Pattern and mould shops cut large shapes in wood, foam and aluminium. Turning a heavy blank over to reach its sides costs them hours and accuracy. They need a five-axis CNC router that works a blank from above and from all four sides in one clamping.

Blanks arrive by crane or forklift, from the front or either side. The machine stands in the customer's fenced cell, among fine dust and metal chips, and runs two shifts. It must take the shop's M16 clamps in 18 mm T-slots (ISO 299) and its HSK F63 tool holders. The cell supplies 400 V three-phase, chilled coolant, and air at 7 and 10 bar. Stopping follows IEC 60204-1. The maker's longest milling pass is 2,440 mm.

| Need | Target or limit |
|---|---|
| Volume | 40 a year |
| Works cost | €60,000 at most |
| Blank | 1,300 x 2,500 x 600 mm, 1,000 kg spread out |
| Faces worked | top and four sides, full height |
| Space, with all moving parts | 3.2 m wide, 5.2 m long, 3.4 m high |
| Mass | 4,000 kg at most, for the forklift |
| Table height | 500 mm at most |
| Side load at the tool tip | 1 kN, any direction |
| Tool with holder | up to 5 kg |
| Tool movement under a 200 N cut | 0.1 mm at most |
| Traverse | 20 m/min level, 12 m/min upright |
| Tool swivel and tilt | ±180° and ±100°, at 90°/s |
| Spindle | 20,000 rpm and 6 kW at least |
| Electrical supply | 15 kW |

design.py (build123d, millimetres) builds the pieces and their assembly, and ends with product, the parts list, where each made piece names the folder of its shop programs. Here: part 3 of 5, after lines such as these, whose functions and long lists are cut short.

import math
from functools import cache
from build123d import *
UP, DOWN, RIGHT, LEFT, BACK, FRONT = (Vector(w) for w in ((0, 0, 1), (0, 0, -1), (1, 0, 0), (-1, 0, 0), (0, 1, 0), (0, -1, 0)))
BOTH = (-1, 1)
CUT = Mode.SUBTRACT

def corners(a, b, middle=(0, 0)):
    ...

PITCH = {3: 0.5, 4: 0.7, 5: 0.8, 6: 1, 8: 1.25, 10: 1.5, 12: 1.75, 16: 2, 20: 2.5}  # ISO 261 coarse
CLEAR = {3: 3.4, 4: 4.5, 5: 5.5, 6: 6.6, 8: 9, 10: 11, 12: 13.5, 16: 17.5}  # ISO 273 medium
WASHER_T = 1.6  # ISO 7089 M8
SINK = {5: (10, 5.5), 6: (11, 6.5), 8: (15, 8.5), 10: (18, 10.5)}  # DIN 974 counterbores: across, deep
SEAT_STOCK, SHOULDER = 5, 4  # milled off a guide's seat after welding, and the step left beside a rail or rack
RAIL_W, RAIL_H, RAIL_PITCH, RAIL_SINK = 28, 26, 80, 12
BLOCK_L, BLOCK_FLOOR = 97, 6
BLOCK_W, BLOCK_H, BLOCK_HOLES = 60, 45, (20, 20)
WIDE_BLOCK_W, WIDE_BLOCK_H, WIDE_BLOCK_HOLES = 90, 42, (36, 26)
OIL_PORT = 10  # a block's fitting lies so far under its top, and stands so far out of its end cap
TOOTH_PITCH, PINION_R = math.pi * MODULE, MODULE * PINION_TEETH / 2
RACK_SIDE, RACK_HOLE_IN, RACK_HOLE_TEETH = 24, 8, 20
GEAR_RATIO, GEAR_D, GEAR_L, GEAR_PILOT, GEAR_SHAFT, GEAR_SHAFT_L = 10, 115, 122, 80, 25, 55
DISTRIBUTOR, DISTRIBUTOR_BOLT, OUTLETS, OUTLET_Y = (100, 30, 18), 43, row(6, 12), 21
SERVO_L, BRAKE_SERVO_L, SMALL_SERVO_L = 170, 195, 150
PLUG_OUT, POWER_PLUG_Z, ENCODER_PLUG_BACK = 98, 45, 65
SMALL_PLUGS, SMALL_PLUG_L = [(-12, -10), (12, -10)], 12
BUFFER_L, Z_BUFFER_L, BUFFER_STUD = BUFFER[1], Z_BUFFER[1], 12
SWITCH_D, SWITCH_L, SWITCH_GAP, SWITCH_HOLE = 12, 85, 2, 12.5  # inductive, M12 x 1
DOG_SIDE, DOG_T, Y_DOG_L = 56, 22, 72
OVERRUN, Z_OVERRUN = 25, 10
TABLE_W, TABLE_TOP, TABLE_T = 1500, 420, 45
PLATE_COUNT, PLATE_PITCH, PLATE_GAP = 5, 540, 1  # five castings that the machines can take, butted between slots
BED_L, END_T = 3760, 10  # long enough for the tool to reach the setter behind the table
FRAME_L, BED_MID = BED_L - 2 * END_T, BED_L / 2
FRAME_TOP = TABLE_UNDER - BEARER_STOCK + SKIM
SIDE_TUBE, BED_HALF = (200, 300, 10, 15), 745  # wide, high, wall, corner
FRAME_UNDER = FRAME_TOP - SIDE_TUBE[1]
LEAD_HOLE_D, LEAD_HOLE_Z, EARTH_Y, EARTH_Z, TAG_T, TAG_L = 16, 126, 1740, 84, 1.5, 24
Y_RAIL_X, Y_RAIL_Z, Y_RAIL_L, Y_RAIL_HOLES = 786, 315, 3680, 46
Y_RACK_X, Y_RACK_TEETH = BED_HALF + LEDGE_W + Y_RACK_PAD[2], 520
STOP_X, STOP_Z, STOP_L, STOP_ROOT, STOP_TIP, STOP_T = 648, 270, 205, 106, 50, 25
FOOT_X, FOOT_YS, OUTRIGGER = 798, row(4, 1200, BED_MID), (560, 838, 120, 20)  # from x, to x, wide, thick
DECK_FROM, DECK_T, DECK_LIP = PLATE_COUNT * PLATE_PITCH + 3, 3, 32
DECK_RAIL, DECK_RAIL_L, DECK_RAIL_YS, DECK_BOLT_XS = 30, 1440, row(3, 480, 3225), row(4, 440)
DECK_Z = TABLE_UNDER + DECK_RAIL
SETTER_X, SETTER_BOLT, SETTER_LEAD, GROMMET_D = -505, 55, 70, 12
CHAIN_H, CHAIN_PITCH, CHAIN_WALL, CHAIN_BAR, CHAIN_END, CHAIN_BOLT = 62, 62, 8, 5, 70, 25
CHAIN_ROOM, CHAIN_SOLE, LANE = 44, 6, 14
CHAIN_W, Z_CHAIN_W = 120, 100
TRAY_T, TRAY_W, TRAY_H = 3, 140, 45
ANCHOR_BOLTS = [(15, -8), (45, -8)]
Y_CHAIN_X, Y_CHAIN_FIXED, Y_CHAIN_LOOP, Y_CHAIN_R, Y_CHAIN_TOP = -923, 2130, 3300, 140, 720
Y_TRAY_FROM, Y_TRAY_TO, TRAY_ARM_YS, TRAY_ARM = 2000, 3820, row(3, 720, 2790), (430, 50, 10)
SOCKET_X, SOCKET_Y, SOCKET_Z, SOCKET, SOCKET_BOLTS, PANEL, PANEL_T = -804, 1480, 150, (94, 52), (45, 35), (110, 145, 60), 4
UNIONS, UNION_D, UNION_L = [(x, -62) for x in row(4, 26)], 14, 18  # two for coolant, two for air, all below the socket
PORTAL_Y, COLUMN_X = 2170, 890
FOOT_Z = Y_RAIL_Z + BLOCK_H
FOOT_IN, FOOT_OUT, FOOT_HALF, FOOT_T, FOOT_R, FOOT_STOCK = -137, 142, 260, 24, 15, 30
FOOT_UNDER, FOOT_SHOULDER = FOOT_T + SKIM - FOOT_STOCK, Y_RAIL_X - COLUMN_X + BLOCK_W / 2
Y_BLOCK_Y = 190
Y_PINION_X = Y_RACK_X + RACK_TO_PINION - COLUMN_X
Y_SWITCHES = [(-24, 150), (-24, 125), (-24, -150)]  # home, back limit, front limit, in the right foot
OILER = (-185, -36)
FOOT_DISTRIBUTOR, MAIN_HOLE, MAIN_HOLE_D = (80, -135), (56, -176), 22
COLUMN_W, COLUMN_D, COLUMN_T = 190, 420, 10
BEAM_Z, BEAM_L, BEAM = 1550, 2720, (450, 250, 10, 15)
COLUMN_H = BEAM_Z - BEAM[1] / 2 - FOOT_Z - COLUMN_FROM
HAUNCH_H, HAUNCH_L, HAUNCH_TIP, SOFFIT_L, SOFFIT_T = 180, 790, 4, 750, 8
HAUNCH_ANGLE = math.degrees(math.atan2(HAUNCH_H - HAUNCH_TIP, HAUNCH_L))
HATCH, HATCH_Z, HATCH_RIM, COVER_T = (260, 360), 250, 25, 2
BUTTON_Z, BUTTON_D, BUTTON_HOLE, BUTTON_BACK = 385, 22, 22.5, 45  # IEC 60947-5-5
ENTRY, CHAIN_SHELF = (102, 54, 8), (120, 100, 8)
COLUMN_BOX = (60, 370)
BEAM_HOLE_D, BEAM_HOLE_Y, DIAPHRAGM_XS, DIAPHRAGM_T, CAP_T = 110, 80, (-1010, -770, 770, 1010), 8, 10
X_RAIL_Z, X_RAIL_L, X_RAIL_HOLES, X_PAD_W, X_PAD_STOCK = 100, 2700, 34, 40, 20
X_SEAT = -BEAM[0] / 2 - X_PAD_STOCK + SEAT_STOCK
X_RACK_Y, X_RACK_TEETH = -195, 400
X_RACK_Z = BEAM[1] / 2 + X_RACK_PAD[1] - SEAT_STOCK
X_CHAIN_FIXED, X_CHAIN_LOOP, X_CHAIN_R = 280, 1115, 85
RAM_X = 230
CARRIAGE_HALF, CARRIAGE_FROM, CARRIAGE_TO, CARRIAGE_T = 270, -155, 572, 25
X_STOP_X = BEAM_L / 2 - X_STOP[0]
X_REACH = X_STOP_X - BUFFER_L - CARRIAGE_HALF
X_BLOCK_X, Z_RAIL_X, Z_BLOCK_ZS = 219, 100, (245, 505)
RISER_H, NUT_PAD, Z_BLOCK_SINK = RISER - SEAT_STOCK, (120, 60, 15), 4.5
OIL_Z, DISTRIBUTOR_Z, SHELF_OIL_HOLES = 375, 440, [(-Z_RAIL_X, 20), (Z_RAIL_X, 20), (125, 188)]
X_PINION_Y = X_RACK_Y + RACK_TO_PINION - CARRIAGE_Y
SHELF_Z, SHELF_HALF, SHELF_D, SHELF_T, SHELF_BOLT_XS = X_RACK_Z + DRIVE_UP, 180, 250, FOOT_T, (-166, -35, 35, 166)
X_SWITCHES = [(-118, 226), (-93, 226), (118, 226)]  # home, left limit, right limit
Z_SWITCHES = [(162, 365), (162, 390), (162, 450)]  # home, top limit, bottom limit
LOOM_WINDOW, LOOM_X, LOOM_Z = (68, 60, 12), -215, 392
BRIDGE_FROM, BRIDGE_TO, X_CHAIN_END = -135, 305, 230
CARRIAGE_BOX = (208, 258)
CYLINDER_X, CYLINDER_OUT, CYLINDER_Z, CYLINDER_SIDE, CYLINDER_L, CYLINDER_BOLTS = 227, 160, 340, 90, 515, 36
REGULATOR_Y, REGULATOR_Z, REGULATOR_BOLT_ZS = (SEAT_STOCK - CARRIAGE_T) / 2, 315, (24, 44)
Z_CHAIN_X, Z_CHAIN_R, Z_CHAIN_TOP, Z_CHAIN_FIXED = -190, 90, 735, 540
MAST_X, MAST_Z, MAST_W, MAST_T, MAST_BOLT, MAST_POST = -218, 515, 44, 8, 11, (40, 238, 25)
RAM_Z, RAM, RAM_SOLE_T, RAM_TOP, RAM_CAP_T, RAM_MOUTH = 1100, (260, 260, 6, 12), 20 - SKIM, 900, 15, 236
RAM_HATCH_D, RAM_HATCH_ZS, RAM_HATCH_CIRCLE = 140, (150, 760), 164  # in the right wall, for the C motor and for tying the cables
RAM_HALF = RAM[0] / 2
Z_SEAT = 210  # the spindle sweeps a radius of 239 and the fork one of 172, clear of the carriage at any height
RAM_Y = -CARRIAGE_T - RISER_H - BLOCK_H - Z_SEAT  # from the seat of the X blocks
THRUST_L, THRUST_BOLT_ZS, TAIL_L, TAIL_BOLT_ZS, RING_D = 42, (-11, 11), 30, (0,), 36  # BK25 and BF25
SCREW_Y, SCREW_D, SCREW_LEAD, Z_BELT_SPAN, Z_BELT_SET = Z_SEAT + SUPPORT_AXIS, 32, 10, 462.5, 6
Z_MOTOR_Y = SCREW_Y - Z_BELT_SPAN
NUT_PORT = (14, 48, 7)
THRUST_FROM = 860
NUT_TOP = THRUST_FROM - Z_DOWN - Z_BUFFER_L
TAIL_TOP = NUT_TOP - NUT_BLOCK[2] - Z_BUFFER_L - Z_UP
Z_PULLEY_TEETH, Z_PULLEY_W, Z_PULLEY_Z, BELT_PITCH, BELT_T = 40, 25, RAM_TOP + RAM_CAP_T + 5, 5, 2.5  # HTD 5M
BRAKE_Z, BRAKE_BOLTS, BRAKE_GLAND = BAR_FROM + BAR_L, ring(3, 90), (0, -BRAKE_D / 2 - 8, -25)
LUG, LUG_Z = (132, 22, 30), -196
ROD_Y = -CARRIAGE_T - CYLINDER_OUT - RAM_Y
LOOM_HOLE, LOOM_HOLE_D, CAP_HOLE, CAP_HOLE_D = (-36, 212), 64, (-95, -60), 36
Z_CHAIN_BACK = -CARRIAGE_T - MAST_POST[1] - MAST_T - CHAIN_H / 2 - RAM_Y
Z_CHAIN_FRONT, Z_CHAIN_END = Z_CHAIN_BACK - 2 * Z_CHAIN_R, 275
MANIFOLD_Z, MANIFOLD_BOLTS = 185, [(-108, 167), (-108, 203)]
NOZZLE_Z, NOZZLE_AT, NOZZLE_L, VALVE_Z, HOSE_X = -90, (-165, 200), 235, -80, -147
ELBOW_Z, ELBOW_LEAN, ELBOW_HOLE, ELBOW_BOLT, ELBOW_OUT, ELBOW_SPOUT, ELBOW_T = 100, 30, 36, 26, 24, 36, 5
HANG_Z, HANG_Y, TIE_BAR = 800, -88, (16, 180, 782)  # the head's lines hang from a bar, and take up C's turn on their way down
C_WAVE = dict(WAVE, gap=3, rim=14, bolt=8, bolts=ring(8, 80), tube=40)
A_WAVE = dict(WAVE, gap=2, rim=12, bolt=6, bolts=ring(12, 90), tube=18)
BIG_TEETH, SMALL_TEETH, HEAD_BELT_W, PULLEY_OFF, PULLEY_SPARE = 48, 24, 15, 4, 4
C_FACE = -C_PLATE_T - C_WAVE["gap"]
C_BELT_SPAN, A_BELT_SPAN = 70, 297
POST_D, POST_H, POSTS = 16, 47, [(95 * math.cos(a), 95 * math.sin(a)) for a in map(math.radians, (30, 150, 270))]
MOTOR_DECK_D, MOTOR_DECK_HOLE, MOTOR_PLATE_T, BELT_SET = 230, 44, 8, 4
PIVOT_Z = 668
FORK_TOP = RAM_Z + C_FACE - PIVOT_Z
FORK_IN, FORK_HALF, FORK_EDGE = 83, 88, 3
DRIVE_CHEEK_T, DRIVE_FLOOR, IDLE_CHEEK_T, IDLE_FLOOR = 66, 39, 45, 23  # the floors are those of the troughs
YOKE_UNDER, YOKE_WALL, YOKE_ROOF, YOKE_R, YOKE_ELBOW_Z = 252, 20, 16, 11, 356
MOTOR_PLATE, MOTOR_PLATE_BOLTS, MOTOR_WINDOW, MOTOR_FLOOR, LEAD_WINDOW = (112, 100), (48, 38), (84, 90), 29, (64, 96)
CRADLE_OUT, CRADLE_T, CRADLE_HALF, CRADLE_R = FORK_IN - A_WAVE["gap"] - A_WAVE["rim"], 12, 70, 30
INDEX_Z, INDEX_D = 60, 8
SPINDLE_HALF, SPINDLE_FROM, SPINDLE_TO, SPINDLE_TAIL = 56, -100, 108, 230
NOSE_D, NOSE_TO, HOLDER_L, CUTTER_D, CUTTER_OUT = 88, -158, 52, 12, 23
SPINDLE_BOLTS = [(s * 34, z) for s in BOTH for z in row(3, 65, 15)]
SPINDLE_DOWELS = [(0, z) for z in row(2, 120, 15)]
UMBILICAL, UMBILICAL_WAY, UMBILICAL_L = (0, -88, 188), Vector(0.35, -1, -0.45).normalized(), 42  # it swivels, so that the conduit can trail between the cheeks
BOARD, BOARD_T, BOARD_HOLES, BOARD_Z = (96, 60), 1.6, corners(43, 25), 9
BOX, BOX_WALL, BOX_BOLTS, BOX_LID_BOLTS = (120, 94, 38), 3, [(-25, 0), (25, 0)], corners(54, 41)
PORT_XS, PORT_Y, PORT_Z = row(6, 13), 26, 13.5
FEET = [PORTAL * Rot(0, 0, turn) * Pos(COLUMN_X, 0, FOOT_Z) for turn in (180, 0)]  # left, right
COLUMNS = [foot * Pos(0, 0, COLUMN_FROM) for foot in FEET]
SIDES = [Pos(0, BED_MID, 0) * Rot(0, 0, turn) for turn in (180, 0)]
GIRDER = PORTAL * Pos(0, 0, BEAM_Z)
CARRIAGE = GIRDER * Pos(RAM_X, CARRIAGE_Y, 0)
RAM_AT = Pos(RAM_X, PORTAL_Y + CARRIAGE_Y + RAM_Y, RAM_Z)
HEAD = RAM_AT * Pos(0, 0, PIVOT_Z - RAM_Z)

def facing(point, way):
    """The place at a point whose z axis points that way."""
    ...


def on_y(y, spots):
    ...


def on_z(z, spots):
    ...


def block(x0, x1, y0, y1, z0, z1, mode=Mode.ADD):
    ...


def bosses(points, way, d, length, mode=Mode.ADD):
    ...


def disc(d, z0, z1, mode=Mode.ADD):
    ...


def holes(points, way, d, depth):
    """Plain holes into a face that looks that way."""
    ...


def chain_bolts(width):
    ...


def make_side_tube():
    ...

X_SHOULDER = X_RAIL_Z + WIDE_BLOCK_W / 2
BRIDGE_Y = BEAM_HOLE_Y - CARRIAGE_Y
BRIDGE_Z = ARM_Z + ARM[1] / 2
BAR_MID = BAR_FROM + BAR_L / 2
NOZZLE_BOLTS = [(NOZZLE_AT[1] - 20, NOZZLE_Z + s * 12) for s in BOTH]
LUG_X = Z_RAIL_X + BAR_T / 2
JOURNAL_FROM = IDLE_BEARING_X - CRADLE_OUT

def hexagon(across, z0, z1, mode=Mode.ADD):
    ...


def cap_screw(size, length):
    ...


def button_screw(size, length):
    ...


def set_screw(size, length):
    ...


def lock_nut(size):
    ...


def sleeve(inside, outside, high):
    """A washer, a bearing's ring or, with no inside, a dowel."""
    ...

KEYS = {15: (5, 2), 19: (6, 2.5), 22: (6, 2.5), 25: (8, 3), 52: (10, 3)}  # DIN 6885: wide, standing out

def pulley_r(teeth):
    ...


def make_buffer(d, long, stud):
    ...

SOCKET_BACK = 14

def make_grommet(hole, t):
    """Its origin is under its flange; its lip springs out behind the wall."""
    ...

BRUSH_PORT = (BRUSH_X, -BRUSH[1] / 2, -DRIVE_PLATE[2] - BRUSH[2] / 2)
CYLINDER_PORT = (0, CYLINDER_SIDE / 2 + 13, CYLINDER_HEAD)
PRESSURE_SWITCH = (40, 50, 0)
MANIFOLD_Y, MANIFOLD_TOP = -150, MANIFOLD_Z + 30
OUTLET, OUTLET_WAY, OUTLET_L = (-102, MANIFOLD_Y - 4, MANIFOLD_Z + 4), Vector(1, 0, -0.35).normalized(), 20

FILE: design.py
def make_manifold():
    """Gathers the spindle's lines into its conduit."""
    with BuildPart() as body:
        with BuildSketch(Plane.XZ.offset(RAM_HALF + 3)):
            Polygon((-228, MANIFOLD_TOP), (-228, MANIFOLD_TOP - 10), (-160, MANIFOLD_Z - 30), (-90, MANIFOLD_Z - 30), (-90, MANIFOLD_TOP), align=None)
        extrude(amount=36)
        block(-118, -90, -RAM_HALF - 3, -RAM_HALF, MANIFOLD_Z - 30, MANIFOLD_TOP)
        bosses([OUTLET], OUTLET_WAY, 34, OUTLET_L)
        holes(on_y(-RAM_HALF, MANIFOLD_BOLTS), BACK, CLEAR[6], 39)
    return body.part


def make_elbow():
    """Takes a conduit through a wall, and grips the lines in it; its origin is on the wall."""
    with BuildPart() as elbow:
        disc(42, 0, ELBOW_OUT + 20)
        fillet(elbow.edges().sort_by(Axis.Z)[-1], 14)
        with BuildSketch():
            RectangleRounded(2 * ELBOW_BOLT + 14, 46, 12)
        extrude(amount=ELBOW_T)
        bosses([(0, 0, ELBOW_OUT)], BACK, 36, ELBOW_SPOUT)
        holes([(s * ELBOW_BOLT, 0, 0) for s in BOTH], DOWN, CLEAR[5], ELBOW_T)
    return elbow.part


def make_nozzle():
    """Blows the chips off the cut; its origin is its foot on the left rail bar."""
    x = NOZZLE_AT[0] + LUG_X
    with BuildPart() as body:
        block(-6, 0, -28, 9, -20, 20)
        block(x - 11, -6, -11, 9, -20, 20)
        bosses([(x, 0, -20)], DOWN, 18, NOZZLE_L - 20)
        with Locations((x, 0, -NOZZLE_L - 10)):
            Cone(4, 9, 20)
        bosses([(x, 0, VALVE_Z - 15)], UP, 26, 30)  # ball valve
        block(x - 55, x, -7, 7, VALVE_Z - 3, VALVE_Z + 3)  # its lever
        holes([(0, y - NOZZLE_AT[1], z - NOZZLE_Z) for y, z in NOZZLE_BOLTS], RIGHT, CLEAR[5], 6)
    return body.part


def make_index_plunger():
    """Pins the A axis at zero for setting the encoder; its origin is the floor of the cheek's trough."""
    with BuildPart() as body:
        disc(INDEX_D - 0.05, -IDLE_FLOOR - 10, 0)
        disc(16, -IDLE_FLOOR + 1, 0)
        hexagon(17, 0, 34)
        disc(16, 34, 48)
        with BuildSketch(Plane.XZ):
            Polygon((0, 46), (10, 46), (20, 56), (20, 64), (14, 70), (0, 70), align=None)
        revolve(axis=Axis.Z)
    return body.part


SHAFT_D, SHAFT_FACE, HSK_TAPER = 50, NOSE_TO - 2, (38, 35.5, 25)  # DIN 69893, HSK F63
SHRINK = 0.02  # the chuck's bore is this much under the cutter's shank


def terminal_post(foot, mode):
    """Carries the stator's leads and the jacket's pipes up inside the hood, to the conduit's plug."""
    _, y, z = UMBILICAL
    block(-16, 16, -46, -30, foot, foot + z - SPINDLE_TO, mode)
    block(-16, 16, y - 18, -30, foot + z - SPINDLE_TO - 18, foot + z - SPINDLE_TO + 18, mode)


def make_spindle_body():
    with BuildPart() as body:
        with BuildSketch(Plane.XY.offset(SPINDLE_FROM)) as outline:
            Rectangle(2 * SPINDLE_HALF, 2 * SPINDLE_HALF)
            chamfer(outline.vertices(), 10)
        extrude(amount=SPINDLE_TO - SPINDLE_FROM)
        for seam in (SPINDLE_FROM + 22, SPINDLE_FROM + 50, SPINDLE_TO - 22):  # of the bearing shields and the jacket
            block(-SPINDLE_HALF, SPINDLE_HALF, -SPINDLE_HALF, 1.5 - SPINDLE_HALF, seam - 2, seam + 2, CUT)
        terminal_post(SPINDLE_TO, Mode.ADD)
        bosses([UMBILICAL], UMBILICAL_WAY, 32, UMBILICAL_L)
        disc(SHAFT_D + 0.1, SPINDLE_FROM, SPINDLE_TO, CUT)
        disc(70.1, -60.1, 60.1, CUT)
        holes(on_y(SPINDLE_HALF, SPINDLE_BOLTS), BACK, 8, 13)
        holes(on_y(SPINDLE_HALF, SPINDLE_DOWELS), BACK, 8, 9)
    return body.part


def make_spindle_nose():
    with BuildPart() as nose:
        with BuildSketch(Plane.XZ):
            Polygon((SHAFT_D / 2 + 0.05, 0), (NOSE_D / 2 + 6, 0), (NOSE_D / 2 + 6, -8), (NOSE_D / 2, -8), (NOSE_D / 2, NOSE_TO - SPINDLE_FROM + 14),
                    (NOSE_D / 2 - 9, NOSE_TO - SPINDLE_FROM), (SHAFT_D / 2 + 0.05, NOSE_TO - SPINDLE_FROM), align=None)
        revolve(axis=Axis.Z)
    return nose.part


def make_spindle_tail():
    """The release cylinder under its hood, with two silencers."""
    high, z = SPINDLE_TAIL - SPINDLE_TO, UMBILICAL[2] - SPINDLE_TO
    with BuildPart() as tail:
        with BuildSketch():
            RectangleRounded(2 * SPINDLE_HALF, 2 * SPINDLE_HALF, 22)
        extrude(amount=high)
        chamfer(tail.edges().group_by(Axis.Z)[-1], 6)
        bosses([(s * 31, 0, z) for s in BOTH], FRONT, 22, SPINDLE_HALF + 18)
        bosses([(0, 0, 32)], FRONT, 26, SPINDLE_HALF + 14)  # tool release button
        terminal_post(0, CUT)
    return tail.part


def hsk_taper(mode):
    with Locations((0, 0, SHAFT_FACE + HSK_TAPER[2] / 2)):
        Cone(HSK_TAPER[0] / 2, HSK_TAPER[1] / 2, HSK_TAPER[2], mode=mode)


def make_spindle_shaft():
    with BuildPart() as shaft:
        disc(SHAFT_D, SHAFT_FACE, SPINDLE_TO - 8)
        disc(70, -60, 60)
        hsk_taper(CUT)
    return shaft.part


def make_tool_holder():
    end = NOSE_TO - HOLDER_L
    with BuildPart() as holder:
        with BuildSketch(Plane.XZ):
            Polygon((0, SHAFT_FACE), (31.5, SHAFT_FACE), (31.5, SHAFT_FACE - 9), (27.5, SHAFT_FACE - 12), (27.5, SHAFT_FACE - 15), (31.5, SHAFT_FACE - 18),
                    (31.5, SHAFT_FACE - 22), (16, SHAFT_FACE - 22), (12, end), (0, end), align=None)
        revolve(axis=Axis.Z)
        hsk_taper(Mode.ADD)
        disc(CUTTER_D - SHRINK, end, end + 36, CUT)
    return holder.part


def make_cutter():
    with BuildPart() as cutter:
        disc(CUTTER_D, 0, CUTTER_OUT + 36)
        fillet(cutter.edges().sort_by(Axis.Z)[0], CUTTER_D / 2 - 1)
        for s in BOTH:  # flutes
            block(0, s * CUTTER_D, s * 1.5, s * CUTTER_D, 0, CUTTER_OUT - 4, CUT)
    return cutter.part


def make_box():
    long, wide, high = BOX
    with BuildPart() as box:
        with BuildSketch():
            RectangleRounded(long, wide, 6)
        extrude(amount=high)
        with BuildSketch(Plane.XY.offset(BOX_WALL)):
            RectangleRounded(long - 2 * BOX_WALL, wide - 2 * BOX_WALL, 3)
        extrude(amount=high, mode=CUT)
        bosses(on_z(0, BOARD_HOLES), UP, 7, BOARD_Z)
        bosses(on_z(0, BOX_LID_BOLTS), UP, 10, high)
        holes(on_z(BOARD_Z, BOARD_HOLES), UP, 3, 7)
        holes(on_z(high, BOX_LID_BOLTS), UP, 4, 12)
        holes(on_z(0, BOX_BOLTS), DOWN, CLEAR[4], BOX_WALL)
        holes([(x, wide / 2, PORT_Z) for x in PORT_XS], BACK, 5, BOX_WALL)  # membrane glands
        holes([(0, -wide / 2, PORT_Z)], FRONT, 8, BOX_WALL)
    return box.part


def make_box_lid():
    with BuildPart() as lid:
        with BuildSketch():
            RectangleRounded(*BOX[:2], 6)
        extrude(amount=BOX_WALL)
        holes(on_z(0, BOX_LID_BOLTS), DOWN, CLEAR[4], BOX_WALL)
    return lid.part


def chain_corners(loop, r, end, rise):
    """A chain's middle line from its fixed end: out to the loop, and back to the moving end, which may lie higher."""
    return [(0, 0), (loop, 0), (loop, 2 * r), *[(end + 2 * CHAIN_END, rise)] * (rise != 2 * r), (end, rise)]


def make_chain(loop, r, end, rise, wide):
    """An energy chain's links and moving end, along x, with the loop in z."""
    with BuildLine() as middle:
        FilletPolyline(*chain_corners(loop, r, end, rise), radius=r - 1)
    path = middle.wire()
    count = round((path.length - 2 * CHAIN_END) / CHAIN_PITCH)
    spot = [(CHAIN_END + k / 2 * (path.length - 2 * CHAIN_END) / count) / path.length for k in range(2 * count + 1)]
    pins = [path @ t for t in spot[::2]]

    def lean(way):
        return math.degrees(math.atan2(way.Y, way.X))

    def links(first):
        return [Pos((a + b) / 2) * Rot(0, 0, lean(b - a)) * SlotCenterToCenter((b - a).length, CHAIN_H, mode=Mode.PRIVATE) for a, b in list(zip(pins, pins[1:]))[first::2]]

    with BuildSketch() as outer_links:
        add(links(0))
        with Locations(*pins):
            Circle(9, mode=CUT)
    with BuildSketch() as inner_links:
        add(links(1))
        with Locations((end + CHAIN_END / 2, rise)):
            Rectangle(CHAIN_END, CHAIN_H)
    with BuildSketch() as bars:
        with Locations(*[Pos(path @ t) * Rot(0, 0, lean(path % t)) * Pos(0, s * (CHAIN_ROOM + CHAIN_BAR) / 2) for t in spot[1::2] for s in BOTH]):
            Rectangle(26, CHAIN_BAR)
        with Locations((end + CHAIN_BOLT, rise + (CHAIN_SOLE - CHAIN_H) / 2)):
            Rectangle(2 * CHAIN_BOLT, CHAIN_SOLE)
    with BuildPart() as chain:
        for s in BOTH:
            inside = Plane.XZ.offset(s * (wide / 2 - CHAIN_WALL))
            extrude(inside * outer_links.sketch, CHAIN_WALL, dir=FRONT * s)
            extrude(inside * inner_links.sketch, CHAIN_WALL - 3, dir=FRONT * s)
        extrude(Plane.XZ.offset(CHAIN_WALL - 2 - wide / 2) * bars.sketch, wide - 2 * CHAIN_WALL + 4, dir=FRONT)
        holes([(end + CHAIN_BOLT, y, rise - CHAIN_H / 2) for y in chain_bolts(wide)], DOWN, CLEAR[6], CHAIN_SOLE)
    return chain.part


ANCHOR_T = (TRAY_W - CHAIN_W) / 2 - TRAY_T - 0.1


def make_side_anchor():
    """One of a pair in which a chain's first link pivots; it is screwed to the tray's wall."""
    with BuildPart() as anchor:
        with BuildSketch(Plane.XZ):
            Rectangle(CHAIN_END, CHAIN_H - 12, align=(Align.MIN, Align.CENTER))
            with Locations((CHAIN_END, 0)):
                Circle(CHAIN_H / 2 - 6)
        extrude(amount=ANCHOR_T / 2, both=True)
        holes(on_y(ANCHOR_T / 2, ANCHOR_BOLTS), BACK, 5, ANCHOR_T)
    return anchor.part


def make_foot_anchor():
    """The Z chain's first link pivots on it."""
    half = Z_CHAIN_W / 2 - CHAIN_WALL - 0.1
    with BuildPart() as anchor:
        block(0, 2 * CHAIN_BOLT, -half, half, -CHAIN_H / 2, CHAIN_SOLE - CHAIN_H / 2)
        for s in BOTH:
            block(0, CHAIN_END + 6, s * half, s * (half - 4), -CHAIN_H / 2, CHAIN_H / 2)
        holes([(CHAIN_BOLT, y, -CHAIN_H / 2) for y in chain_bolts(Z_CHAIN_W)], DOWN, CLEAR[6], CHAIN_SOLE)
    return anchor.part


# ================================================================ where the drives, chains and boxes stand
def spin(angle):
    return Rot(0, 0, angle)


FLIP = Rot(0, 180, 0)
DRIVES = [*[foot * Pos(Y_PINION_X, 0, 0) for foot in FEET], CARRIAGE * Pos(0, X_PINION_Y, SHELF_Z) * spin(90)]  # left Y, right Y, X
ALONG_RACK = [Y_RACK_TEETH * TOOTH_PITCH / 2 + s * (PORTAL_Y - BED_MID) for s in BOTH] + [X_RACK_TEETH * TOOTH_PITCH / 2 - RAM_X]
PINIONS = [drive * spin(math.degrees(run % TOOTH_PITCH / PINION_R)) for drive, run in zip(DRIVES, ALONG_RACK)]
SERVOS = [Pos(drive.position + UP * GEAR_L) for drive in DRIVES]
Y_RACKS = [side * Pos(Y_RACK_X, 0, Y_RAIL_Z) for side in SIDES]
X_RACK = GIRDER * Pos(0, X_RACK_Y, X_RACK_Z) * spin(90)
Y_RAILS = [side * Pos(Y_RAIL_X, 0, Y_RAIL_Z) for side in SIDES]
X_RAILS = [GIRDER * facing((0, X_SEAT, s * X_RAIL_Z), FRONT) * spin(90) for s in BOTH]
Z_RAILS = [RAM_AT * facing((s * Z_RAIL_X, Z_SEAT, BAR_MID), BACK) for s in BOTH]
RISER_TOP = -CARRIAGE_T - RISER_H
# the blocks of each pair turn their oil fittings toward each other
Y_BLOCKS = [foot * Pos(Y_RAIL_X - COLUMN_X, s * Y_BLOCK_Y, -BLOCK_H) * spin(90 + 90 * s) for foot in FEET for s in BOTH]
X_BLOCKS = [CARRIAGE * facing((s * X_BLOCK_X, WIDE_BLOCK_H, t * X_RAIL_Z), FRONT) * spin(90 * s) for t in BOTH for s in BOTH]
Z_BLOCKS = [CARRIAGE * facing((s * Z_RAIL_X, RISER_TOP - BLOCK_H, z), BACK) * spin(turn) for s in BOTH for z, turn in zip(Z_BLOCK_ZS, (180, 0))]
CARRIAGE_BACK, RISER_FRONT = CARRIAGE * Pos(0, SEAT_STOCK, 0), CARRIAGE * Pos(0, RISER_TOP, 0)
DISTRIBUTORS = [*[foot * facing((*FOOT_DISTRIBUTOR, FOOT_UNDER), DOWN) for foot in FEET], CARRIAGE_BACK * facing((0, 0, DISTRIBUTOR_Z), BACK) * spin(-90)]
BUTTONS = [column * facing((COLUMN_W / 2 + COVER_T, 0, BUTTON_Z), RIGHT) for column in COLUMNS]
HAND_HOLES = [GIRDER * facing((s * COLUMN_X, BEAM[0] / 2, 0), BACK) for s in BOTH]
ENDS = [Pos(0, BED_MID, 0) * spin(turn) * Pos(0, -BED_MID, 0) for turn in (0, 180)]
END_STOPS = [end * Pos(0, 0, STOP_Z) * Rot(0, turn, 0) * Pos(STOP_X, 0, 0) for end in ENDS for turn in (180, 0)]
X_STOPS = [GIRDER * Rot(0, turn, 0) * Pos(X_STOP_X, -BEAM[0] / 2, 0) for turn in (180, 0)]
PLATES = [Pos(0, k * PLATE_PITCH, TABLE_TOP) for k in range(PLATE_COUNT)]
OUTRIGGERS = [side * Pos(FOOT_X, y - BED_MID, FRAME_UNDER) for side in SIDES for y in FOOT_YS]
DECK = Pos(0, DECK_RAIL_YS[0], DECK_Z)
SETTER = DECK * Pos(SETTER_X, 0, DECK_T)
Y_TRAY = Pos(Y_CHAIN_X, Y_CHAIN_FIXED, FRAME_UNDER) * spin(90)
X_TRAY = GIRDER * Pos(0, BEAM_HOLE_Y, BEAM[1] / 2)
BRIDGE = CARRIAGE * Pos(0, BRIDGE_Y, BRIDGE_Z)
PANEL_AT = Pos(SOCKET_X, SOCKET_Y, FRAME_UNDER)
SOCKET_AT = Pos(SOCKET_X, SOCKET_Y, SOCKET_Z)
SHELF_AT = Pos(Y_CHAIN_X, PORTAL_Y + COLUMN_D / 2, Y_CHAIN_TOP - CHAIN_H / 2)
PERCH_AT = CARRIAGE * Pos(CYLINDER_X, -CARRIAGE_T - CYLINDER_OUT, CYLINDER_Z)
MAST = CARRIAGE * Pos(MAST_X, -CARRIAGE_T - MAST_POST[1], MAST_Z)
REGULATOR = CARRIAGE * Pos(CARRIAGE_HALF, REGULATOR_Y, REGULATOR_Z)
EYE = RAM_AT * Pos(CYLINDER_X, ROD_Y, LUG_Z)
RAM_HATCHES = [RAM_AT * facing((RAM_HALF, 0, z), RIGHT) for z in RAM_HATCH_ZS]
EARTH = facing((-BED_HALF, EARTH_Y, EARTH_Z), LEFT) * spin(-90)
SCREW_AT = RAM_AT * Pos(0, SCREW_Y, 0)
BRAKE_AT = SCREW_AT * Pos(0, 0, BRAKE_Z)
NUT_AT = SCREW_AT * Pos(0, 0, NUT_TOP)
THRUST_AT, TAIL_AT = (RAM_AT * Pos(0, Z_SEAT, z) for z in (THRUST_FROM + THRUST_L / 2, TAIL_TOP - TAIL_L / 2))
ELBOWS = [RAM_AT * facing((0, -RAM_HALF, ELBOW_Z), FRONT) * spin(ELBOW_LEAN), HEAD * facing((0, -FORK_HALF, YOKE_ELBOW_Z), FRONT) * spin(ELBOW_LEAN + 180)]
Z_SERVO = RAM_AT * Pos(0, Z_MOTOR_Y, RAM_TOP) * FLIP * spin(-90)
C_UNIT = RAM_AT * Pos(0, 0, C_FACE)
C_SERVO = RAM_AT * Pos(0, C_BELT_SPAN, POST_H + MOTOR_PLATE_T)
CHEEKS = [HEAD * spin(turn) * facing((FORK_IN, 0, 0), RIGHT) for turn in (180, 0)]
A_UNIT = CHEEKS[0] * Pos(0, 0, CRADLE_OUT - FORK_IN)
A_SERVO = CHEEKS[0] * Pos(0, A_BELT_SPAN, MOTOR_FLOOR) * FLIP
CRADLE_SIDES = [HEAD * facing((s * CRADLE_OUT, 0, 0), LEFT * s) for s in BOTH]
TRUNNION = HEAD * facing((CRADLE_OUT, 0, 0), RIGHT)
BOXES = [COLUMNS[1] * facing((COLUMN_T - COLUMN_W / 2, *COLUMN_BOX), RIGHT) * spin(180), CARRIAGE_BACK * facing((CARRIAGE_BOX[0], 0, CARRIAGE_BOX[1]), BACK) * spin(180)]
Y_SWITCH_AT = [FEET[1] * Pos(x, y, Y_RAIL_Z - 3 + SWITCH_GAP - FOOT_Z) for x, y in Y_SWITCHES]
X_SWITCH_AT = [CARRIAGE * Pos(x, y, BEAM[1] / 2 + DOG_T + SWITCH_GAP) for x, y in X_SWITCHES]
Z_DOG_Y = Z_SEAT - 2.5 - DOG_T / 2
Z_SWITCH_AT = [CARRIAGE * facing((x, RAM_Y + Z_DOG_Y + DOG_T / 2 + SWITCH_GAP, z), BACK) for x, z in Z_SWITCHES]
Z_PULLEYS = [RAM_AT * Pos(0, y, Z_PULLEY_Z) for y in (SCREW_Y, Z_MOTOR_Y)]
C_PULLEYS = [C_UNIT * Pos(0, y, C_WAVE["length"] + PULLEY_OFF) for y in (0, C_BELT_SPAN)]
A_PULLEYS = [A_UNIT * Pos(0, y, A_WAVE["length"] + PULLEY_OFF) for y in (0, A_BELT_SPAN)]
Z_ROTOR, A_ROTOR = (servo * spin(turn) for servo, turn in ((Z_SERVO, -90), (A_SERVO, 180)))

Y_RANGE = [BUFFER_L + FOOT_HALF - PORTAL_Y, BED_L - BUFFER_L - FOOT_HALF - PORTAL_Y]
X_RANGE = [-X_REACH - RAM_X, X_REACH - RAM_X]
Y_DOG_YS = [PORTAL_Y + Y_RANGE[0] + Y_SWITCHES[2][1] + OVERRUN - DOG_SIDE / 2, PORTAL_Y + Y_RANGE[1] + Y_SWITCHES[1][1] - OVERRUN + DOG_SIDE / 2]
X_DOG_XS = [-X_REACH + X_SWITCHES[1][0] + OVERRUN - DOG_SIDE, X_REACH + X_SWITCHES[2][0] - OVERRUN]

Y_CHAIN = Y_TRAY * Pos(0, 0, TRAY_T + CHAIN_H / 2)
X_CHAIN = X_TRAY * Pos(X_CHAIN_FIXED, 0, TRAY_T + CHAIN_H / 2)

Z_CHAIN = CARRIAGE * Plane((Z_CHAIN_X, RAM_Y + Z_CHAIN_BACK, Z_CHAIN_FIXED), x_dir=UP, z_dir=FRONT).location
Y_LIE = (Y_CHAIN_LOOP - Y_CHAIN_FIXED, Y_CHAIN_R, SHELF_AT.position.Y + CHAIN_SHELF[1] - CHAIN_END - Y_CHAIN_FIXED, Y_CHAIN_TOP - Y_CHAIN.position.Z)
X_LIE = (X_CHAIN_LOOP - X_CHAIN_FIXED, X_CHAIN_R, RAM_X + X_CHAIN_END - X_CHAIN_FIXED, BRIDGE_Z - BEAM[1] / 2)
Z_LIE = (Z_CHAIN_TOP - Z_CHAIN_FIXED, Z_CHAIN_R, RAM_Z + Z_CHAIN_END - BEAM_Z - Z_CHAIN_FIXED, 2 * Z_CHAIN_R)


# ================================================================ cable ways
def world(frame, *point):
    return (frame * Pos(*point)).position


def lane(way, u=0, v=0):
    """One cable's points and directions along a way of (body, corner, across, radius), so many lanes off its middle."""
    run = []

    def station(body, point, ahead, across):
        side = (across - ahead * across.dot(ahead)).normalized() if u or v else across
        run.append((body, point + (side * u + ahead.cross(side) * v) * LANE, ahead))

    for k, (body, point, across, r) in enumerate(way):
        before = (point - way[k - 1][1] if k else way[1][1] - point).normalized()
        after = (way[k + 1][1] - point).normalized() if k + 1 < len(way) else before
        half = math.radians(before.get_angle(after)) / 2
        if half < 0.01:
            station(body, point, after, across)
            continue
        station(body, point - before * r * math.tan(half), before, way[k - 1][2])
        if half > 0.4:
            station(body, point + (after - before).normalized() * r * (1 / math.cos(half) - 1), (before + after).normalized(), across + way[k - 1][2])
        station(body, point + after * r * math.tan(half), after, across)
    return run


def bent(body, r, *points):
    """A single cable round corners."""
    return lane([(body, point, UP, r) for point in points])


def onward(run, ahead, body, r, *points):
    """Leads a cable on: first so far straight ahead, then round corners."""
    _, last, heading = run[-1]
    return run + bent(body, r, last, last + heading * ahead, *points)[1:]


def through_chain(frame, lie, fixed, moving, across, shift=0):
    """From the anchor to the moving end."""
    first, *rest = [(world(frame, x, 0, z) + across * shift, across, lie[1] - 1) for x, z in chain_corners(*lie)]
    return [(fixed, *first), (moving, first[0] + (rest[0][0] - first[0]).normalized() * 1.5 * CHAIN_END, across, 0), *[(moving, *corner) for corner in rest]]


def spout(elbow):
    """The mouth of an elbow, and the way that it points."""
    return world(elbow, 0, ELBOW_SPOUT, ELBOW_OUT), world(elbow, *BACK) - elbow.position


def oil_port(k, side, n, out=0):
    """A port of a distributor: on one of its sides, the nth along it."""
    return world(DISTRIBUTORS[k], OUTLETS[n], side * (OUTLET_Y + out), DISTRIBUTOR[2] / 2)


def block_port(place, high, out=0):
    return world(place, 0, BLOCK_L / 2 + OIL_PORT + out, high - OIL_PORT)


def plug(servo, z, back=0):
    return world(servo, 0, PLUG_OUT + back, z)


def small_plug(servo, k, back=0):
    return world(servo, *SMALL_PLUGS[k], SMALL_SERVO_L + SMALL_PLUG_L + back)


def port(box, k, back=0):
    return world(box, PORT_XS[k], PORT_Y + back, PORT_Z)


def trunk(box, back=0):
    return world(box, 0, -PORT_Y - back, PORT_Z)


@cache
def cable_runs():
    """Each cable's diameter, finish and points."""
    left, bed_z = -COLUMN_X, Y_CHAIN.position.Z
    hole_y = PORTAL_Y + BEAM_HOLE_Y
    loom_x = LOOM_X + LANE / 2
    to_column = [("bed", world(SOCKET_AT, 0, SOCKET_BACK, 0), RIGHT, 0), ("bed", Vector(SOCKET_X, SOCKET_Y + 170, SOCKET_Z), RIGHT, 300),
                 ("bed", Vector(Y_CHAIN_X, Y_TRAY_FROM - 70, bed_z), RIGHT, 300), *through_chain(Y_CHAIN, Y_LIE, "bed", "portal", RIGHT)[:-1],
                 ("portal", Vector(Y_CHAIN_X, PORTAL_Y + COLUMN_D / 2, Y_CHAIN_TOP), RIGHT, 0)]
    to_beam = [*to_column[:-1], ("portal", Vector(Y_CHAIN_X, hole_y, Y_CHAIN_TOP), RIGHT, 60), ("portal", Vector(Y_CHAIN_X, hole_y, Y_CHAIN_TOP + 90), RIGHT, 80),
               ("portal", Vector(left, hole_y, Y_CHAIN_TOP + 160), RIGHT, 80), ("portal", Vector(left, hole_y, 1050), RIGHT, 0), ("portal", Vector(left, hole_y, 1265), RIGHT, 0),
               ("portal", Vector(left, hole_y, 1345), RIGHT + BACK, 0), ("portal", Vector(left, hole_y, 1420), BACK, 0), ("portal", Vector(left, hole_y, BEAM_Z - 90), BACK, 0)]
    to_bridge = [*to_beam, ("portal", Vector(left, hole_y, X_CHAIN.position.Z), BACK, 48), *through_chain(X_CHAIN, X_LIE, "portal", "carriage", BACK)[:-1],
                 ("carriage", world(BRIDGE, X_CHAIN_END - 20, 0, TRAY_T + CHAIN_H / 2), BACK, 0)]
    bridge_z = BRIDGE_Z + TRAY_T + CHAIN_H / 2
    z_chain = through_chain(Z_CHAIN, Z_LIE, "carriage", "ram", LEFT, -2)
    to_ram = [*to_bridge[:-1], ("carriage", world(CARRIAGE, loom_x, BRIDGE_Y, bridge_z), LEFT, 60), ("carriage", world(CARRIAGE, loom_x, 230, bridge_z), LEFT, 100),
              ("carriage", world(CARRIAGE, loom_x, 90, LOOM_Z), LEFT, 100), ("carriage", world(CARRIAGE, loom_x, RAM_Y + Z_CHAIN_BACK, LOOM_Z), LEFT, 55),
              ("carriage", world(CARRIAGE, loom_x, RAM_Y + Z_CHAIN_BACK, LOOM_Z + 72), LEFT, 80), ("carriage", z_chain[0][1] + DOWN * 12, LEFT, 80), *z_chain[1:]]
    end = z_chain[-1][1]
    turn_z = RAM_Z + LOOM_HOLE[1] - LANE / 2
    into_ram = [*to_ram, ("ram", Vector(end.X, end.Y, turn_z), LEFT, 45), ("ram", Vector(end.X, RAM_AT.position.Y + LOOM_HOLE[0], turn_z), BACK, 45),
                ("ram", world(RAM_AT, 10 - RAM_HALF, LOOM_HOLE[0], turn_z - RAM_Z), BACK, 0)]

    def ram(*point):
        return world(RAM_AT, *point)

    def carriage(*point):
        return world(CARRIAGE, *point)

    def from_union(k, run):
        """A hose begins at its union, and joins the cables before the tray."""
        return [("bed", world(SOCKET_AT, UNIONS[k][0], UNION_L, UNIONS[k][1]), BACK), *run[3:]]

    spindle_power, power, signal, encoder, probe, thin = ((d, "black rubber") for d in (11, 10, 7, 6, 5, 4))
    conduit, blast, water, air = ((d, "black plastic") for d in (30, 16, 8, 8))
    encoder_z, z_encoder_z = SERVO_L - ENCODER_PLUG_BACK, BRAKE_SERVO_L - ENCODER_PLUG_BACK
    runs = []

    # Y motors
    for kind, v, z, back in ((power, 0, POWER_PLUG_Z, 70), (signal, -1, encoder_z, 45)):
        runs.append((kind, onward(lane(to_column, 3, v), COLUMN_D / 2 - PLUG_OUT - back, "portal", 36, plug(SERVOS[0], z, back), plug(SERVOS[0], z))))
        above = Vector(COLUMN_X + v * LANE, hole_y - 8, BEAM_Z + v * LANE)
        drop = plug(SERVOS[1], z, back - 20 * (kind is power))
        runs.append((kind, onward(lane(to_beam, -3, v), 90 + v * LANE, "portal", 38, above, Vector(above.X, above.Y, 1150), Vector(drop.X, drop.Y, 960), drop, plug(SERVOS[1], z))))

    # X motor
    for kind, v, z, back, ahead in ((power, 0, POWER_PLUG_Z, 40, 60), (signal, -1, encoder_z, 26, 40)):
        drop = plug(SERVOS[2], z, back)
        top = carriage(0, 0, 535).Z + v * LANE
        runs.append((kind, onward(lane(to_bridge, -2, v), ahead, "carriage", 3.4 * kind[0], Vector(drop.X + 75, drop.Y + 45, top), Vector(drop.X, drop.Y, top), drop, plug(SERVOS[2], z))))

    # Z motor and brake: up inside the ram, and out through its cap
    for kind, v, z, back, off in ((power, 0, POWER_PLUG_Z, 40, -7), (signal, 1, z_encoder_z, 54, 7)):
        drop, top = plug(Z_SERVO, z, back), RAM_TOP + 78 + v * LANE
        run = lane(into_ram, -1, v)
        y = run[-1][1].Y - RAM_AT.position.Y
        runs.append((kind, onward(run, 38 + off * (kind is signal), "ram", 34, ram(-82 + off * (kind is signal), y, 400), ram(CAP_HOLE[0] + off, CAP_HOLE[1], 700),
                                  ram(CAP_HOLE[0] + off, CAP_HOLE[1], top), Vector(drop.X, drop.Y, RAM_Z + top), drop, plug(Z_SERVO, z))))

    # the screw's brake: up behind the tie bar, and out through the same hole in the cap
    run, gland = lane(into_ram, 0.5, 0.5), world(BRAKE_AT, *BRAKE_GLAND)
    high = gland.Z - RAM_Z
    runs.append((encoder, onward(run, 25, "ram", 20, Vector(run[-1][1].X + 25, run[-1][1].Y, RAM_Z + 805), ram(CAP_HOLE[0], CAP_HOLE[1] + 9, 880),
                                 ram(CAP_HOLE[0], CAP_HOLE[1] + 9, high), ram(0, 130, high), gland)))

    # C and A motors with their brakes; A's pass through the hollow C reducer
    for kind, k in ((signal, 0), (encoder, 1)):
        run = lane(into_ram, k, 1)
        over = small_plug(C_SERVO, k, 80)
        runs.append((kind, onward(run, 50, "ram", 26, Vector(run[-1][1].X + 50, run[-1][1].Y, over.Z), over, small_plug(C_SERVO, k))))
        y, turn = (2 * k - 1) * 0.75 * LANE, small_plug(A_SERVO, k, 45)
        run, level = lane(into_ram, k, 0), YOKE_ELBOW_Z - 9
        rise = run[-1][1] + RIGHT * 64
        x = rise.X - RAM_X
        run = onward(run, 64, "ram", 26, rise + UP * 200, ram(x, y, 640), ram(x, y, HANG_Z), ram(0, y, HANG_Z), ram(0, y, POST_H + 30))
        runs.append((kind, run + bent("fork", 24, ram(0, y, C_FACE + 20), world(HEAD, 0, y, level), Vector(turn.X, turn.Y, PIVOT_Z + level), turn, small_plug(A_SERVO, k))))

    # spindle: power, sensors, coolant out and back, air
    for kind, u in ((signal, -1), (spindle_power, 0), (water, 1), (water, 2)):
        run = from_union(u - 1, lane(to_ram, u, -1)) if kind is water else lane(to_ram, u, -1)
        runs.append((kind, run + [("ram", run[-1][1] + DOWN * (Z_CHAIN_END - MANIFOLD_TOP), DOWN)]))
    runs.append((air, from_union(3, lane(to_ram, 2, 0)) + [("ram", Vector(end.X - 2 * LANE, end.Y, RAM_Z + MANIFOLD_TOP), DOWN)]))
    (upper, upper_way), (lower, lower_way) = (spout(elbow) for elbow in ELBOWS)
    runs.append((conduit, [("ram", ram(*OUTLET) + OUTLET_WAY * OUTLET_L, OUTLET_WAY), ("ram", upper, -upper_way)]))
    through_c = [("ram", ELBOWS[0].position, RIGHT, 0), ("ram", ram(0, HANG_Y, ELBOW_Z), RIGHT, 36), ("ram", ram(0, HANG_Y, HANG_Z), RIGHT, 43), ("ram", ram(0, 0, HANG_Z), RIGHT, 43),
                 ("ram", ram(0, 0, POST_H + 30), RIGHT, 0), ("fork", ram(0, 0, C_FACE + 20), RIGHT, 0), ("fork", world(HEAD, 0, 0, YOKE_ELBOW_Z), RIGHT, 36), ("fork", ELBOWS[1].position, RIGHT, 0)]
    for kind, (u, v) in zip((spindle_power, signal, water, water, air), [(0, 0), *corners(0.65, 0.38)]):
        runs.append((kind, lane(through_c, u, v)))
    # The last loop takes up A's swing only, and is short enough to carry itself
    mouth = world(HEAD, *UMBILICAL) + UMBILICAL_WAY * UMBILICAL_L
    loop = [((74, -116, 260), (0.7, -0.12, -0.7)), ((160, -160, 192), (0.66, -0.6, -0.45)), ((200, -262, 160), (0, -1, -0.18)), ((113, -350, 142), (-1, 0, -0.08)),
            ((26, -262, 138), (0, 1, 0.06))]
    runs.append((conduit, [("fork", lower, lower_way), *[("fork", world(HEAD, *point), Vector(way)) for point, way in loop], ("cradle", mouth, -UMBILICAL_WAY)]))
    runs.append((blast, bent("ram", 50, ram(HOSE_X, MANIFOLD_Y, MANIFOLD_Z - 30), ram(HOSE_X, MANIFOLD_Y, 110), ram(HOSE_X, 100, 20), ram(*NOZZLE_AT, -20), ram(*NOZZLE_AT, NOZZLE_Z + 20))))

    # air for the balance cylinder, and the lead of its pressure switch
    inlet = world(REGULATOR, 80, 20, 0)
    runs.append((air, onward(from_union(2, lane(to_bridge, 2, 1)), 45, "carriage", 24, carriage(165, BRIDGE_Y + 2 * LANE, 540), carriage(165, 200, 540), inlet + BACK * 110, inlet)))
    inlet = world(REGULATOR, *PRESSURE_SWITCH)
    runs.append((thin, onward(lane(to_bridge, 1.5, 0.5), 35, "carriage", 24, carriage(175, BRIDGE_Y + LANE, 550), carriage(175, 200, 550), inlet + BACK * 90, inlet)))
    outlet, elbow = world(REGULATOR, 30, -10, 14), world(PERCH_AT, *CYLINDER_PORT)
    runs.append((air, bent("carriage", 26, outlet, outlet + UP * 75, Vector(elbow.X, elbow.Y, outlet.Z + 75), elbow)))

    # switches, by way of the two boards
    over = trunk(BOXES[0], 52)
    above = Vector(COLUMN_X + 2 * LANE, hole_y + LANE, BEAM_Z + LANE)
    runs.append((signal, onward(lane(to_beam, -1.5, 0.5), 90 + LANE, "portal", 24, above, Vector(above.X, above.Y, over.Z), over, trunk(BOXES[0]))))
    under = trunk(BOXES[1], 52)
    runs.append((signal, onward(lane(to_bridge, -2, 1), 30, "carriage", 24, carriage(170, BRIDGE_Y - 2 * LANE, 520), carriage(170, 150, 520), Vector(under.X, under.Y + 110, under.Z + 120),
                                Vector(under.X, under.Y + 55, under.Z), under, trunk(BOXES[1]))))
    for k, switch in enumerate(Y_SWITCH_AT):
        tail, under = world(switch, 0, 0, SWITCH_L), port(BOXES[0], 2 * k, 45)
        runs.append((thin, bent("portal", 15, tail, Vector(tail.X, tail.Y, under.Z - 30 + 10 * k), under + DOWN * (30 - 10 * k), port(BOXES[0], 2 * k))))
    for k, switch in enumerate(X_SWITCH_AT):
        tail, over = world(switch, 0, 0, SWITCH_L), port(BOXES[1], k, 50)
        runs.append((thin, bent("carriage", 15, tail, tail + UP * (30 + 6 * k), carriage(160 + 8 * k, X_SWITCHES[k][1], 254 + 6 * k), over + BACK * 90, over + UP * 20, port(BOXES[1], k))))
    for k, switch in enumerate(Z_SWITCH_AT):
        tail, over = world(switch, 0, 0, SWITCH_L), port(BOXES[1], 3 + k, 45)
        y = CARRIAGE_BACK.position.Y + 22 + 6 * k
        runs.append((thin, bent("carriage", 13, tail, Vector(tail.X, y, tail.Z), Vector(over.X, y, over.Z + 12), over + DOWN * 10, port(BOXES[1], 3 + k))))

    # stop buttons
    tails, backs = ([world(button, 0, 0, -BUTTON_BACK - back) for button in BUTTONS] for back in (0, 45))
    runs.append((encoder, onward(lane(to_column, -3, 1), 110, "portal", 20, Vector(backs[0].X + 20, backs[0].Y + 60, backs[0].Z), backs[0], tails[0])))
    above = Vector(backs[1].X, hole_y, BEAM_Z + 2 * LANE)
    runs.append((encoder, onward(lane(to_beam, -2.5, 0.5), 90 + 2 * LANE, "portal", 20, above, Vector(above.X, above.Y, backs[1].Z + 60), backs[1], tails[1])))

    # tool setter
    start, hole = world(SOCKET_AT, 2 * LANE, SOCKET_BACK, LANE), world(SETTER, 0, SETTER_LEAD, 26)
    runs.append((probe, bent("bed", 20, start, start + BACK * 110, Vector(start.X, BED_MID - 60, LEAD_HOLE_Z), Vector(start.X, BED_MID, LEAD_HOLE_Z),
                             Vector(SETTER_X, BED_MID, LEAD_HOLE_Z), Vector(SETTER_X, hole.Y, LEAD_HOLE_Z), hole, world(SETTER, 0, 23, 26))))

    # protective earth of the bed
    start, tag = world(SOCKET_AT, 2 * LANE, SOCKET_BACK, -LANE), world(EARTH, 0, -TAG_L, 4.5)
    runs.append(((6, "#9bb52a plastic"), bent("bed", 30, start, start + BACK * 100, tag + FRONT * 40, tag)))

    # oil: from the pump to a distributor under each foot and one behind the carriage, and from them to each block, each pinion and the ball nut
    def oil(body, *points):
        runs.append((thin, bent(body, 13, *points)))

    def main(k, n):
        """From a foot's distributor up its column, to the beam's middle height."""
        turn = oil_port(k, 1, n, FOOT_DISTRIBUTOR[1] - MAIN_HOLE[1] - OUTLET_Y)
        rise = Vector(FEET[k].position.X + OUTLETS[n] / 2, hole_y + 25, 850)
        return [oil_port(k, 1, n), turn, Vector(turn.X, turn.Y, 740), rise, Vector(rise.X, rise.Y, BEAM_Z + 3 * LANE)]

    oil("portal", world(FEET[1], FOOT_OUT - 12, *OILER), world(FEET[1], FOOT_OUT - 32, *OILER), oil_port(1, 1, 3, 30), oil_port(1, 1, 3))
    oil("portal", *main(1, 0), *reversed(main(0, 0)))
    on_to_carriage = lane([("portal", Vector(left, hole_y, BEAM_Z + 70), BACK, 0), *to_bridge[len(to_beam):]], 3, 0)
    start = on_to_carriage[0][1]
    run = bent("portal", 13, *main(1, 1), Vector(start.X, start.Y, BEAM_Z + 3 * LANE), start)[:-1] + on_to_carriage
    runs.append((thin, onward(run, 25, "carriage", 16, carriage(185, BRIDGE_Y + 3 * LANE, 560), carriage(185, 60, 560), oil_port(2, 1, 5, 30) + UP * 80, oil_port(2, 1, 5, 30), oil_port(2, 1, 5))))
    for k, foot in enumerate(FEET):
        for place, n in zip(Y_BLOCKS[2 * k:], (0, 2)):
            out, turn = oil_port(k, -1, n), block_port(place, BLOCK_H, 45)
            oil("portal", out, Vector(out.X, turn.Y, out.Z), turn, block_port(place, BLOCK_H))
        brush = world(DRIVES[k], *BRUSH_PORT)
        oil("portal", oil_port(k, -1, 1), oil_port(k, -1, 1, 15), brush + (world(foot, *FRONT) - foot.position) * 50, brush)
    for s in BOTH:
        side, x = -s, s * Z_RAIL_X
        for n, t in enumerate(BOTH):
            place, off = X_BLOCKS[t + 1 + (s > 0)], 2.5 * t
            turn, end = oil_port(2, side, n, 37 + off), block_port(place, WIDE_BLOCK_H)
            oil("carriage", oil_port(2, side, n), turn, Vector(turn.X, turn.Y, BEAM_Z + 350), carriage(x + off, SHELF_OIL_HOLES[0][1], 300),
                carriage(x + off, SHELF_OIL_HOLES[0][1], SHELF_Z - 10), carriage(x + off, OIL_PORT, X_SHOULDER - 15), Vector(RAM_X + x + off, end.Y, end.Z), end)
            place, turn = Z_BLOCKS[s + 1 + n], oil_port(2, side, n + 2, 22 + off)
            end = block_port(place, BLOCK_H)
            oil("carriage", oil_port(2, side, n + 2), turn, Vector(turn.X, turn.Y + 8, BEAM_Z + OIL_Z + off), carriage(x, 22, OIL_Z + off), Vector(end.X, end.Y, BEAM_Z + OIL_Z + off), end)
    end, turn = world(NUT_AT, *NUT_PORT), oil_port(2, 1, 4, 16)
    oil("carriage", oil_port(2, 1, 4), turn, turn + BACK * 30, Vector(end.X, turn.Y + 30, end.Z), end)
    end, turn, hole = world(DRIVES[2], *BRUSH_PORT), oil_port(2, -1, 4, 50), carriage(*SHELF_OIL_HOLES[2], 240)
    oil("carriage", oil_port(2, -1, 4), turn, Vector(hole.X, turn.Y + 40, hole.Z), hole, Vector(hole.X, hole.Y, end.Z), end)
    return runs


# ================================================================ assembly
COPIES, PIECES, ROOM = {}, {}, {}
WHITE, GREEN, BLACK, BRIGHT, DARK = "#e4e4df paint", "#4c7560 paint", "#1c1c1e paint", "steel", "blackened steel"
S235, SHEET, C45, STAINLESS, IRON = "mild steel S235", "steel DC01", "steel C45", "stainless steel 304", "cast iron"
ALU, LID_ALU = "aluminium 6061-T6", "aluminium 5052-H32"


def placed(name, piece, places):
    COPIES[name] = [f"{name}-{k + 1}" for k in range(len(places))]
    box = piece.bounding_box(optimal=False)
    for copy, place in zip(COPIES[name], places):
        ROOM[copy] = [world(place, x, y, z) for x in (box.min.X, box.max.X) for y in (box.min.Y, box.max.Y) for z in (box.min.Z, box.max.Z)]
    return [place * piece for place in places]


def made(name, piece, material, finish, places):
    PIECES[name] = {"folder": name.lower().replace(" ", "_"), "material": material, "finish": finish}
    return placed(name, piece, places)


def bought(name, piece, what, finish, places, **facts):
    PIECES[name] = {"bought": what, "finish": finish, **facts}
    return placed(name, piece, places)


def heads(frames, points, way):
    """Screw seats: these points on each of these frames, with the heads looking that way."""
    return [frame * facing(point, way) for frame in frames for point in points]


def caps(name, size, length, places, finish=DARK):
    return bought(name, cap_screw(size, length), f"ISO4762 M{size}x{length}", finish, places)


def buttons(name, size, length, places):
    return bought(name, button_screw(size, length), f"ISO7380 M{size}x{length}", "zinc steel", places)


def lock_nuts(name, size, places):
    return bought(name, lock_nut(size), f"ISO7040 M{size}", "zinc steel", places)


def washers(name, places):
    return bought(name, sleeve(8.4, 16, WASHER_T), "ISO7089 M8", DARK, places)


def buffers(name, size, grams, places):
    d, long, stud = size
    return bought(name, make_buffer(*size), f"cellular polyurethane rubber buffer {d} x {long}, M{stud}", "black rubber", places, grams=grams,
                  threads=threads([(0, 0, 0)], UP, stud, BUFFER_STUD, male=True))


def grommets(name, hole, t, places):
    what = f"push-in rubber grommet for an opening of {' x '.join(map(str, hole[:2]))} in a wall of {t}"
    return bought(name, make_grommet(hole, t), what, "black rubber", places, material="rubber")


def dowels(name, d, length, places):
    return bought(name, sleeve(0, d, length), f"ISO2338 {d}x{length}", BRIGHT, places)


def grubs(name, size, length, shaft, places):
    """Set screws that bear on a key."""
    return bought(name, set_screw(size, length), f"ISO4026 M{size}x{length}", DARK, heads(places, [(shaft / 2 + KEYS[shaft][1] + length, 0, 0)], RIGHT))


def threads(points, way, d, depth, male=False, pitch=None):
    return [{"male": male, "d": d, "pitch": pitch or PITCH[d], "from": list(Vector(p)), "to": list(Vector(p) - way * depth)} for p in points]


def pulley_thread(teeth, belt, shaft):
    return threads([(pulley_r(teeth), 0, (belt + PULLEY_SPARE) / 2)], RIGHT, 5, pulley_r(teeth) - shaft / 2 - KEYS[shaft][1])


def every(*names):
    return [copy for name in names for copy in COPIES.get(name, [name])]


def some(name, part, of):
    """One share of a piece's copies."""
    count = len(COPIES[name]) // of
    return COPIES[name][part * count:(part + 1) * count]


def put(names, way=None, travel=None, **words):
    """A step of assembly. Unless a travel is given, a piece comes from 30 more than its own length away."""
    copies = every(*([names] if isinstance(names, str) else names))
    if way is not None:
        depths = [[point.dot(way) for point in ROOM[copy]] for copy in copies]
        words.update({"from": list(way), "travel": travel or round(max(max(d) - min(d) for d in depths)) + 30})
    return {"put": copies, **words}


def led(names, *moves):
    """A step that takes several straight moves, listed from its place outward."""
    return put(names, path=[list(move) for move in moves])


def group(name, way, *steps, **words):
    """Built aside, then put in as one."""
    ROOM["@" + name] = [point for step in steps for copy in step.get("put", ()) for point in ROOM[copy]]
    return [{"group": name, "steps": list(steps)}, put("@" + name, way, **words)]


def joined(how, firsts, seconds):
    """Each of the first with each of the second."""
    return [[a, b, how] for a in every(*firsts) for b in every(*seconds)]


def paired(how, first, second):
    return [[a, b, how] for a, b in zip(every(*first), every(*second))]


def hinge(name, on, frame, way=UP, **words):
    return {"name": name, "type": "hinge", "on": on, "moves": name, "at": list(frame.position), "axis": list(world(frame, *way) - frame.position), **words}


GUIDE = "size 30 linear guide HGH30CA"
WIDE_GUIDE = "size 30 linear guide HGW30CC"
RACK_SET = "rack and pinion set, module 2, 30 teeth, hardened and ground"
REDUCER = "planetary reducer size 120, 10:1, 110 N m, output on taper roller bearings for 6.5 kN"
SERVO = "AC servo motor 130 mm, 400 V 1.3 kW 8.3 N m, 23-bit absolute encoder"
BRAKE_SERVO = SERVO + ", 24 V spring brake"
HEAD_SERVO = "AC servo motor 80 mm, 230 V 750 W 2.39 N m, absolute encoder, 24 V spring brake"
BALL_SCREW = "ball screw 32 x 10 C5 with flanged nut, ends machined"
C_REDUCER = "hollow strain wave reducer size 40, high torque, 100:1, 345 N m, with crossed-roller bearing and seals"
A_REDUCER = "flat strain wave reducer size 40, high torque, 100:1, 345 N m, with crossed-roller bearing and seals"
SPINDLE = "liquid-cooled electrospindle motor 380 V 7.5 kW 24000 rpm, HSK F63, with drawbar, sensors and thermistor"
CYLINDER = "two-stage telescopic air cylinder, bore 80, stroke 960, 10 bar"
THRUST = "fixed screw support BK25, with a sealed and preloaded pair of angular contact bearings 7205"
TAIL = "floating screw support BF25, with a sealed ball bearing 6205"
SCREW_BRAKE = "spring-applied brake 8 N m, 24 V 25 W, hub bore 15, with dust ring"
Y_CARRIER, X_CARRIER, Z_CARRIER = (f"energy chain {CHAIN_ROOM} x {wide - 2 * CHAIN_WALL}, R{r}, with its anchors and strain-relief combs"
                                   for wide, r in ((CHAIN_W, Y_CHAIN_R), (CHAIN_W, X_CHAIN_R), (Z_CHAIN_W, Z_CHAIN_R)))
ENCLOSURE = "junction box 120 x 94 x 41, IP65, with gasket and membrane glands"

if __name__ == "__main__":
    HERE = Location()
    RAIL_SEAT, RACK_SEAT = RAIL_H - RAIL_SINK, RACK_SIDE - SINK[6][1]
    HEAD_PULLEY_MID, Z_PULLEY_MID = (Pos(0, 0, (belt + PULLEY_SPARE) / 2) for belt in (HEAD_BELT_W, Z_PULLEY_W))
    FACE_Y = (COLUMN_D - COLUMN_T) / 2
    SOFFIT = Pos(-COLUMN_W / 2, 0, COLUMN_H - HAUNCH_H) * Rot(0, HAUNCH_ANGLE, 0) * Pos(-SOFFIT_T * math.tan(math.radians(HAUNCH_ANGLE)), 0, 0)
    IDLE_AT = TRUNNION * Pos(0, 0, JOURNAL_FROM)
    SEAT = HEAD * Pos(0, SPINDLE_HALF, 0)
    YOKE = HEAD * Pos(0, 0, FORK_TOP)
    LIDS = [at * Pos(0, 0, thick) for at, thick in zip(CHEEKS, (DRIVE_CHEEK_T, IDLE_CHEEK_T))]
    CAP = RAM_AT * Pos(0, 0, RAM_TOP)
    CHAIN_SEAT = CHAIN_SOLE - CHAIN_H / 2
    BLOCK_THREADS = threads(on_z(BLOCK_H, corners(*BLOCK_HOLES)), UP, 8, 10)

    def chain_seats(frame, x, z, wide):
        return heads([frame], [(x + CHAIN_BOLT, y, z + CHAIN_SEAT) for y in chain_bolts(wide)], UP)

    def chain_nuts(frame, x, z, wide, t):
        return heads([frame], [(x + CHAIN_BOLT, y, z - CHAIN_H / 2 - t) for y in chain_bolts(wide)], DOWN)

    def anchors(name, frame, what):
        return bought(name, make_side_anchor(), what, DARK, [frame * Pos(0, s * (TRAY_W / 2 - TRAY_T - ANCHOR_T / 2), 0) for s in BOTH], material=S235,
                      threads=threads(on_y(ANCHOR_T / 2, ANCHOR_BOLTS), BACK, 5, ANCHOR_T))

    def anchor_seats(frame):
        return [seat for way in (FRONT, BACK) for seat in heads([frame], on_y(way.Y * TRAY_W / 2, ANCHOR_BOLTS), way)]

    def switch_seats(frame, spots, thick, under=0):
        """A nut on either side of a plate that lies along the frame's xy plane."""
        return [frame * facing((x, y, z), way) for z, way in ((under, DOWN), (thick, UP)) for x, y in spots]

    assembly = Compound(children=[
        *made("Side tube", make_side_tube(), S235, WHITE, [side * Pos(BED_HALF - SIDE_TUBE[0] / 2, 0, FRAME_TOP - SIDE_TUBE[1] / 2) for side in SIDES]),  # Side tube
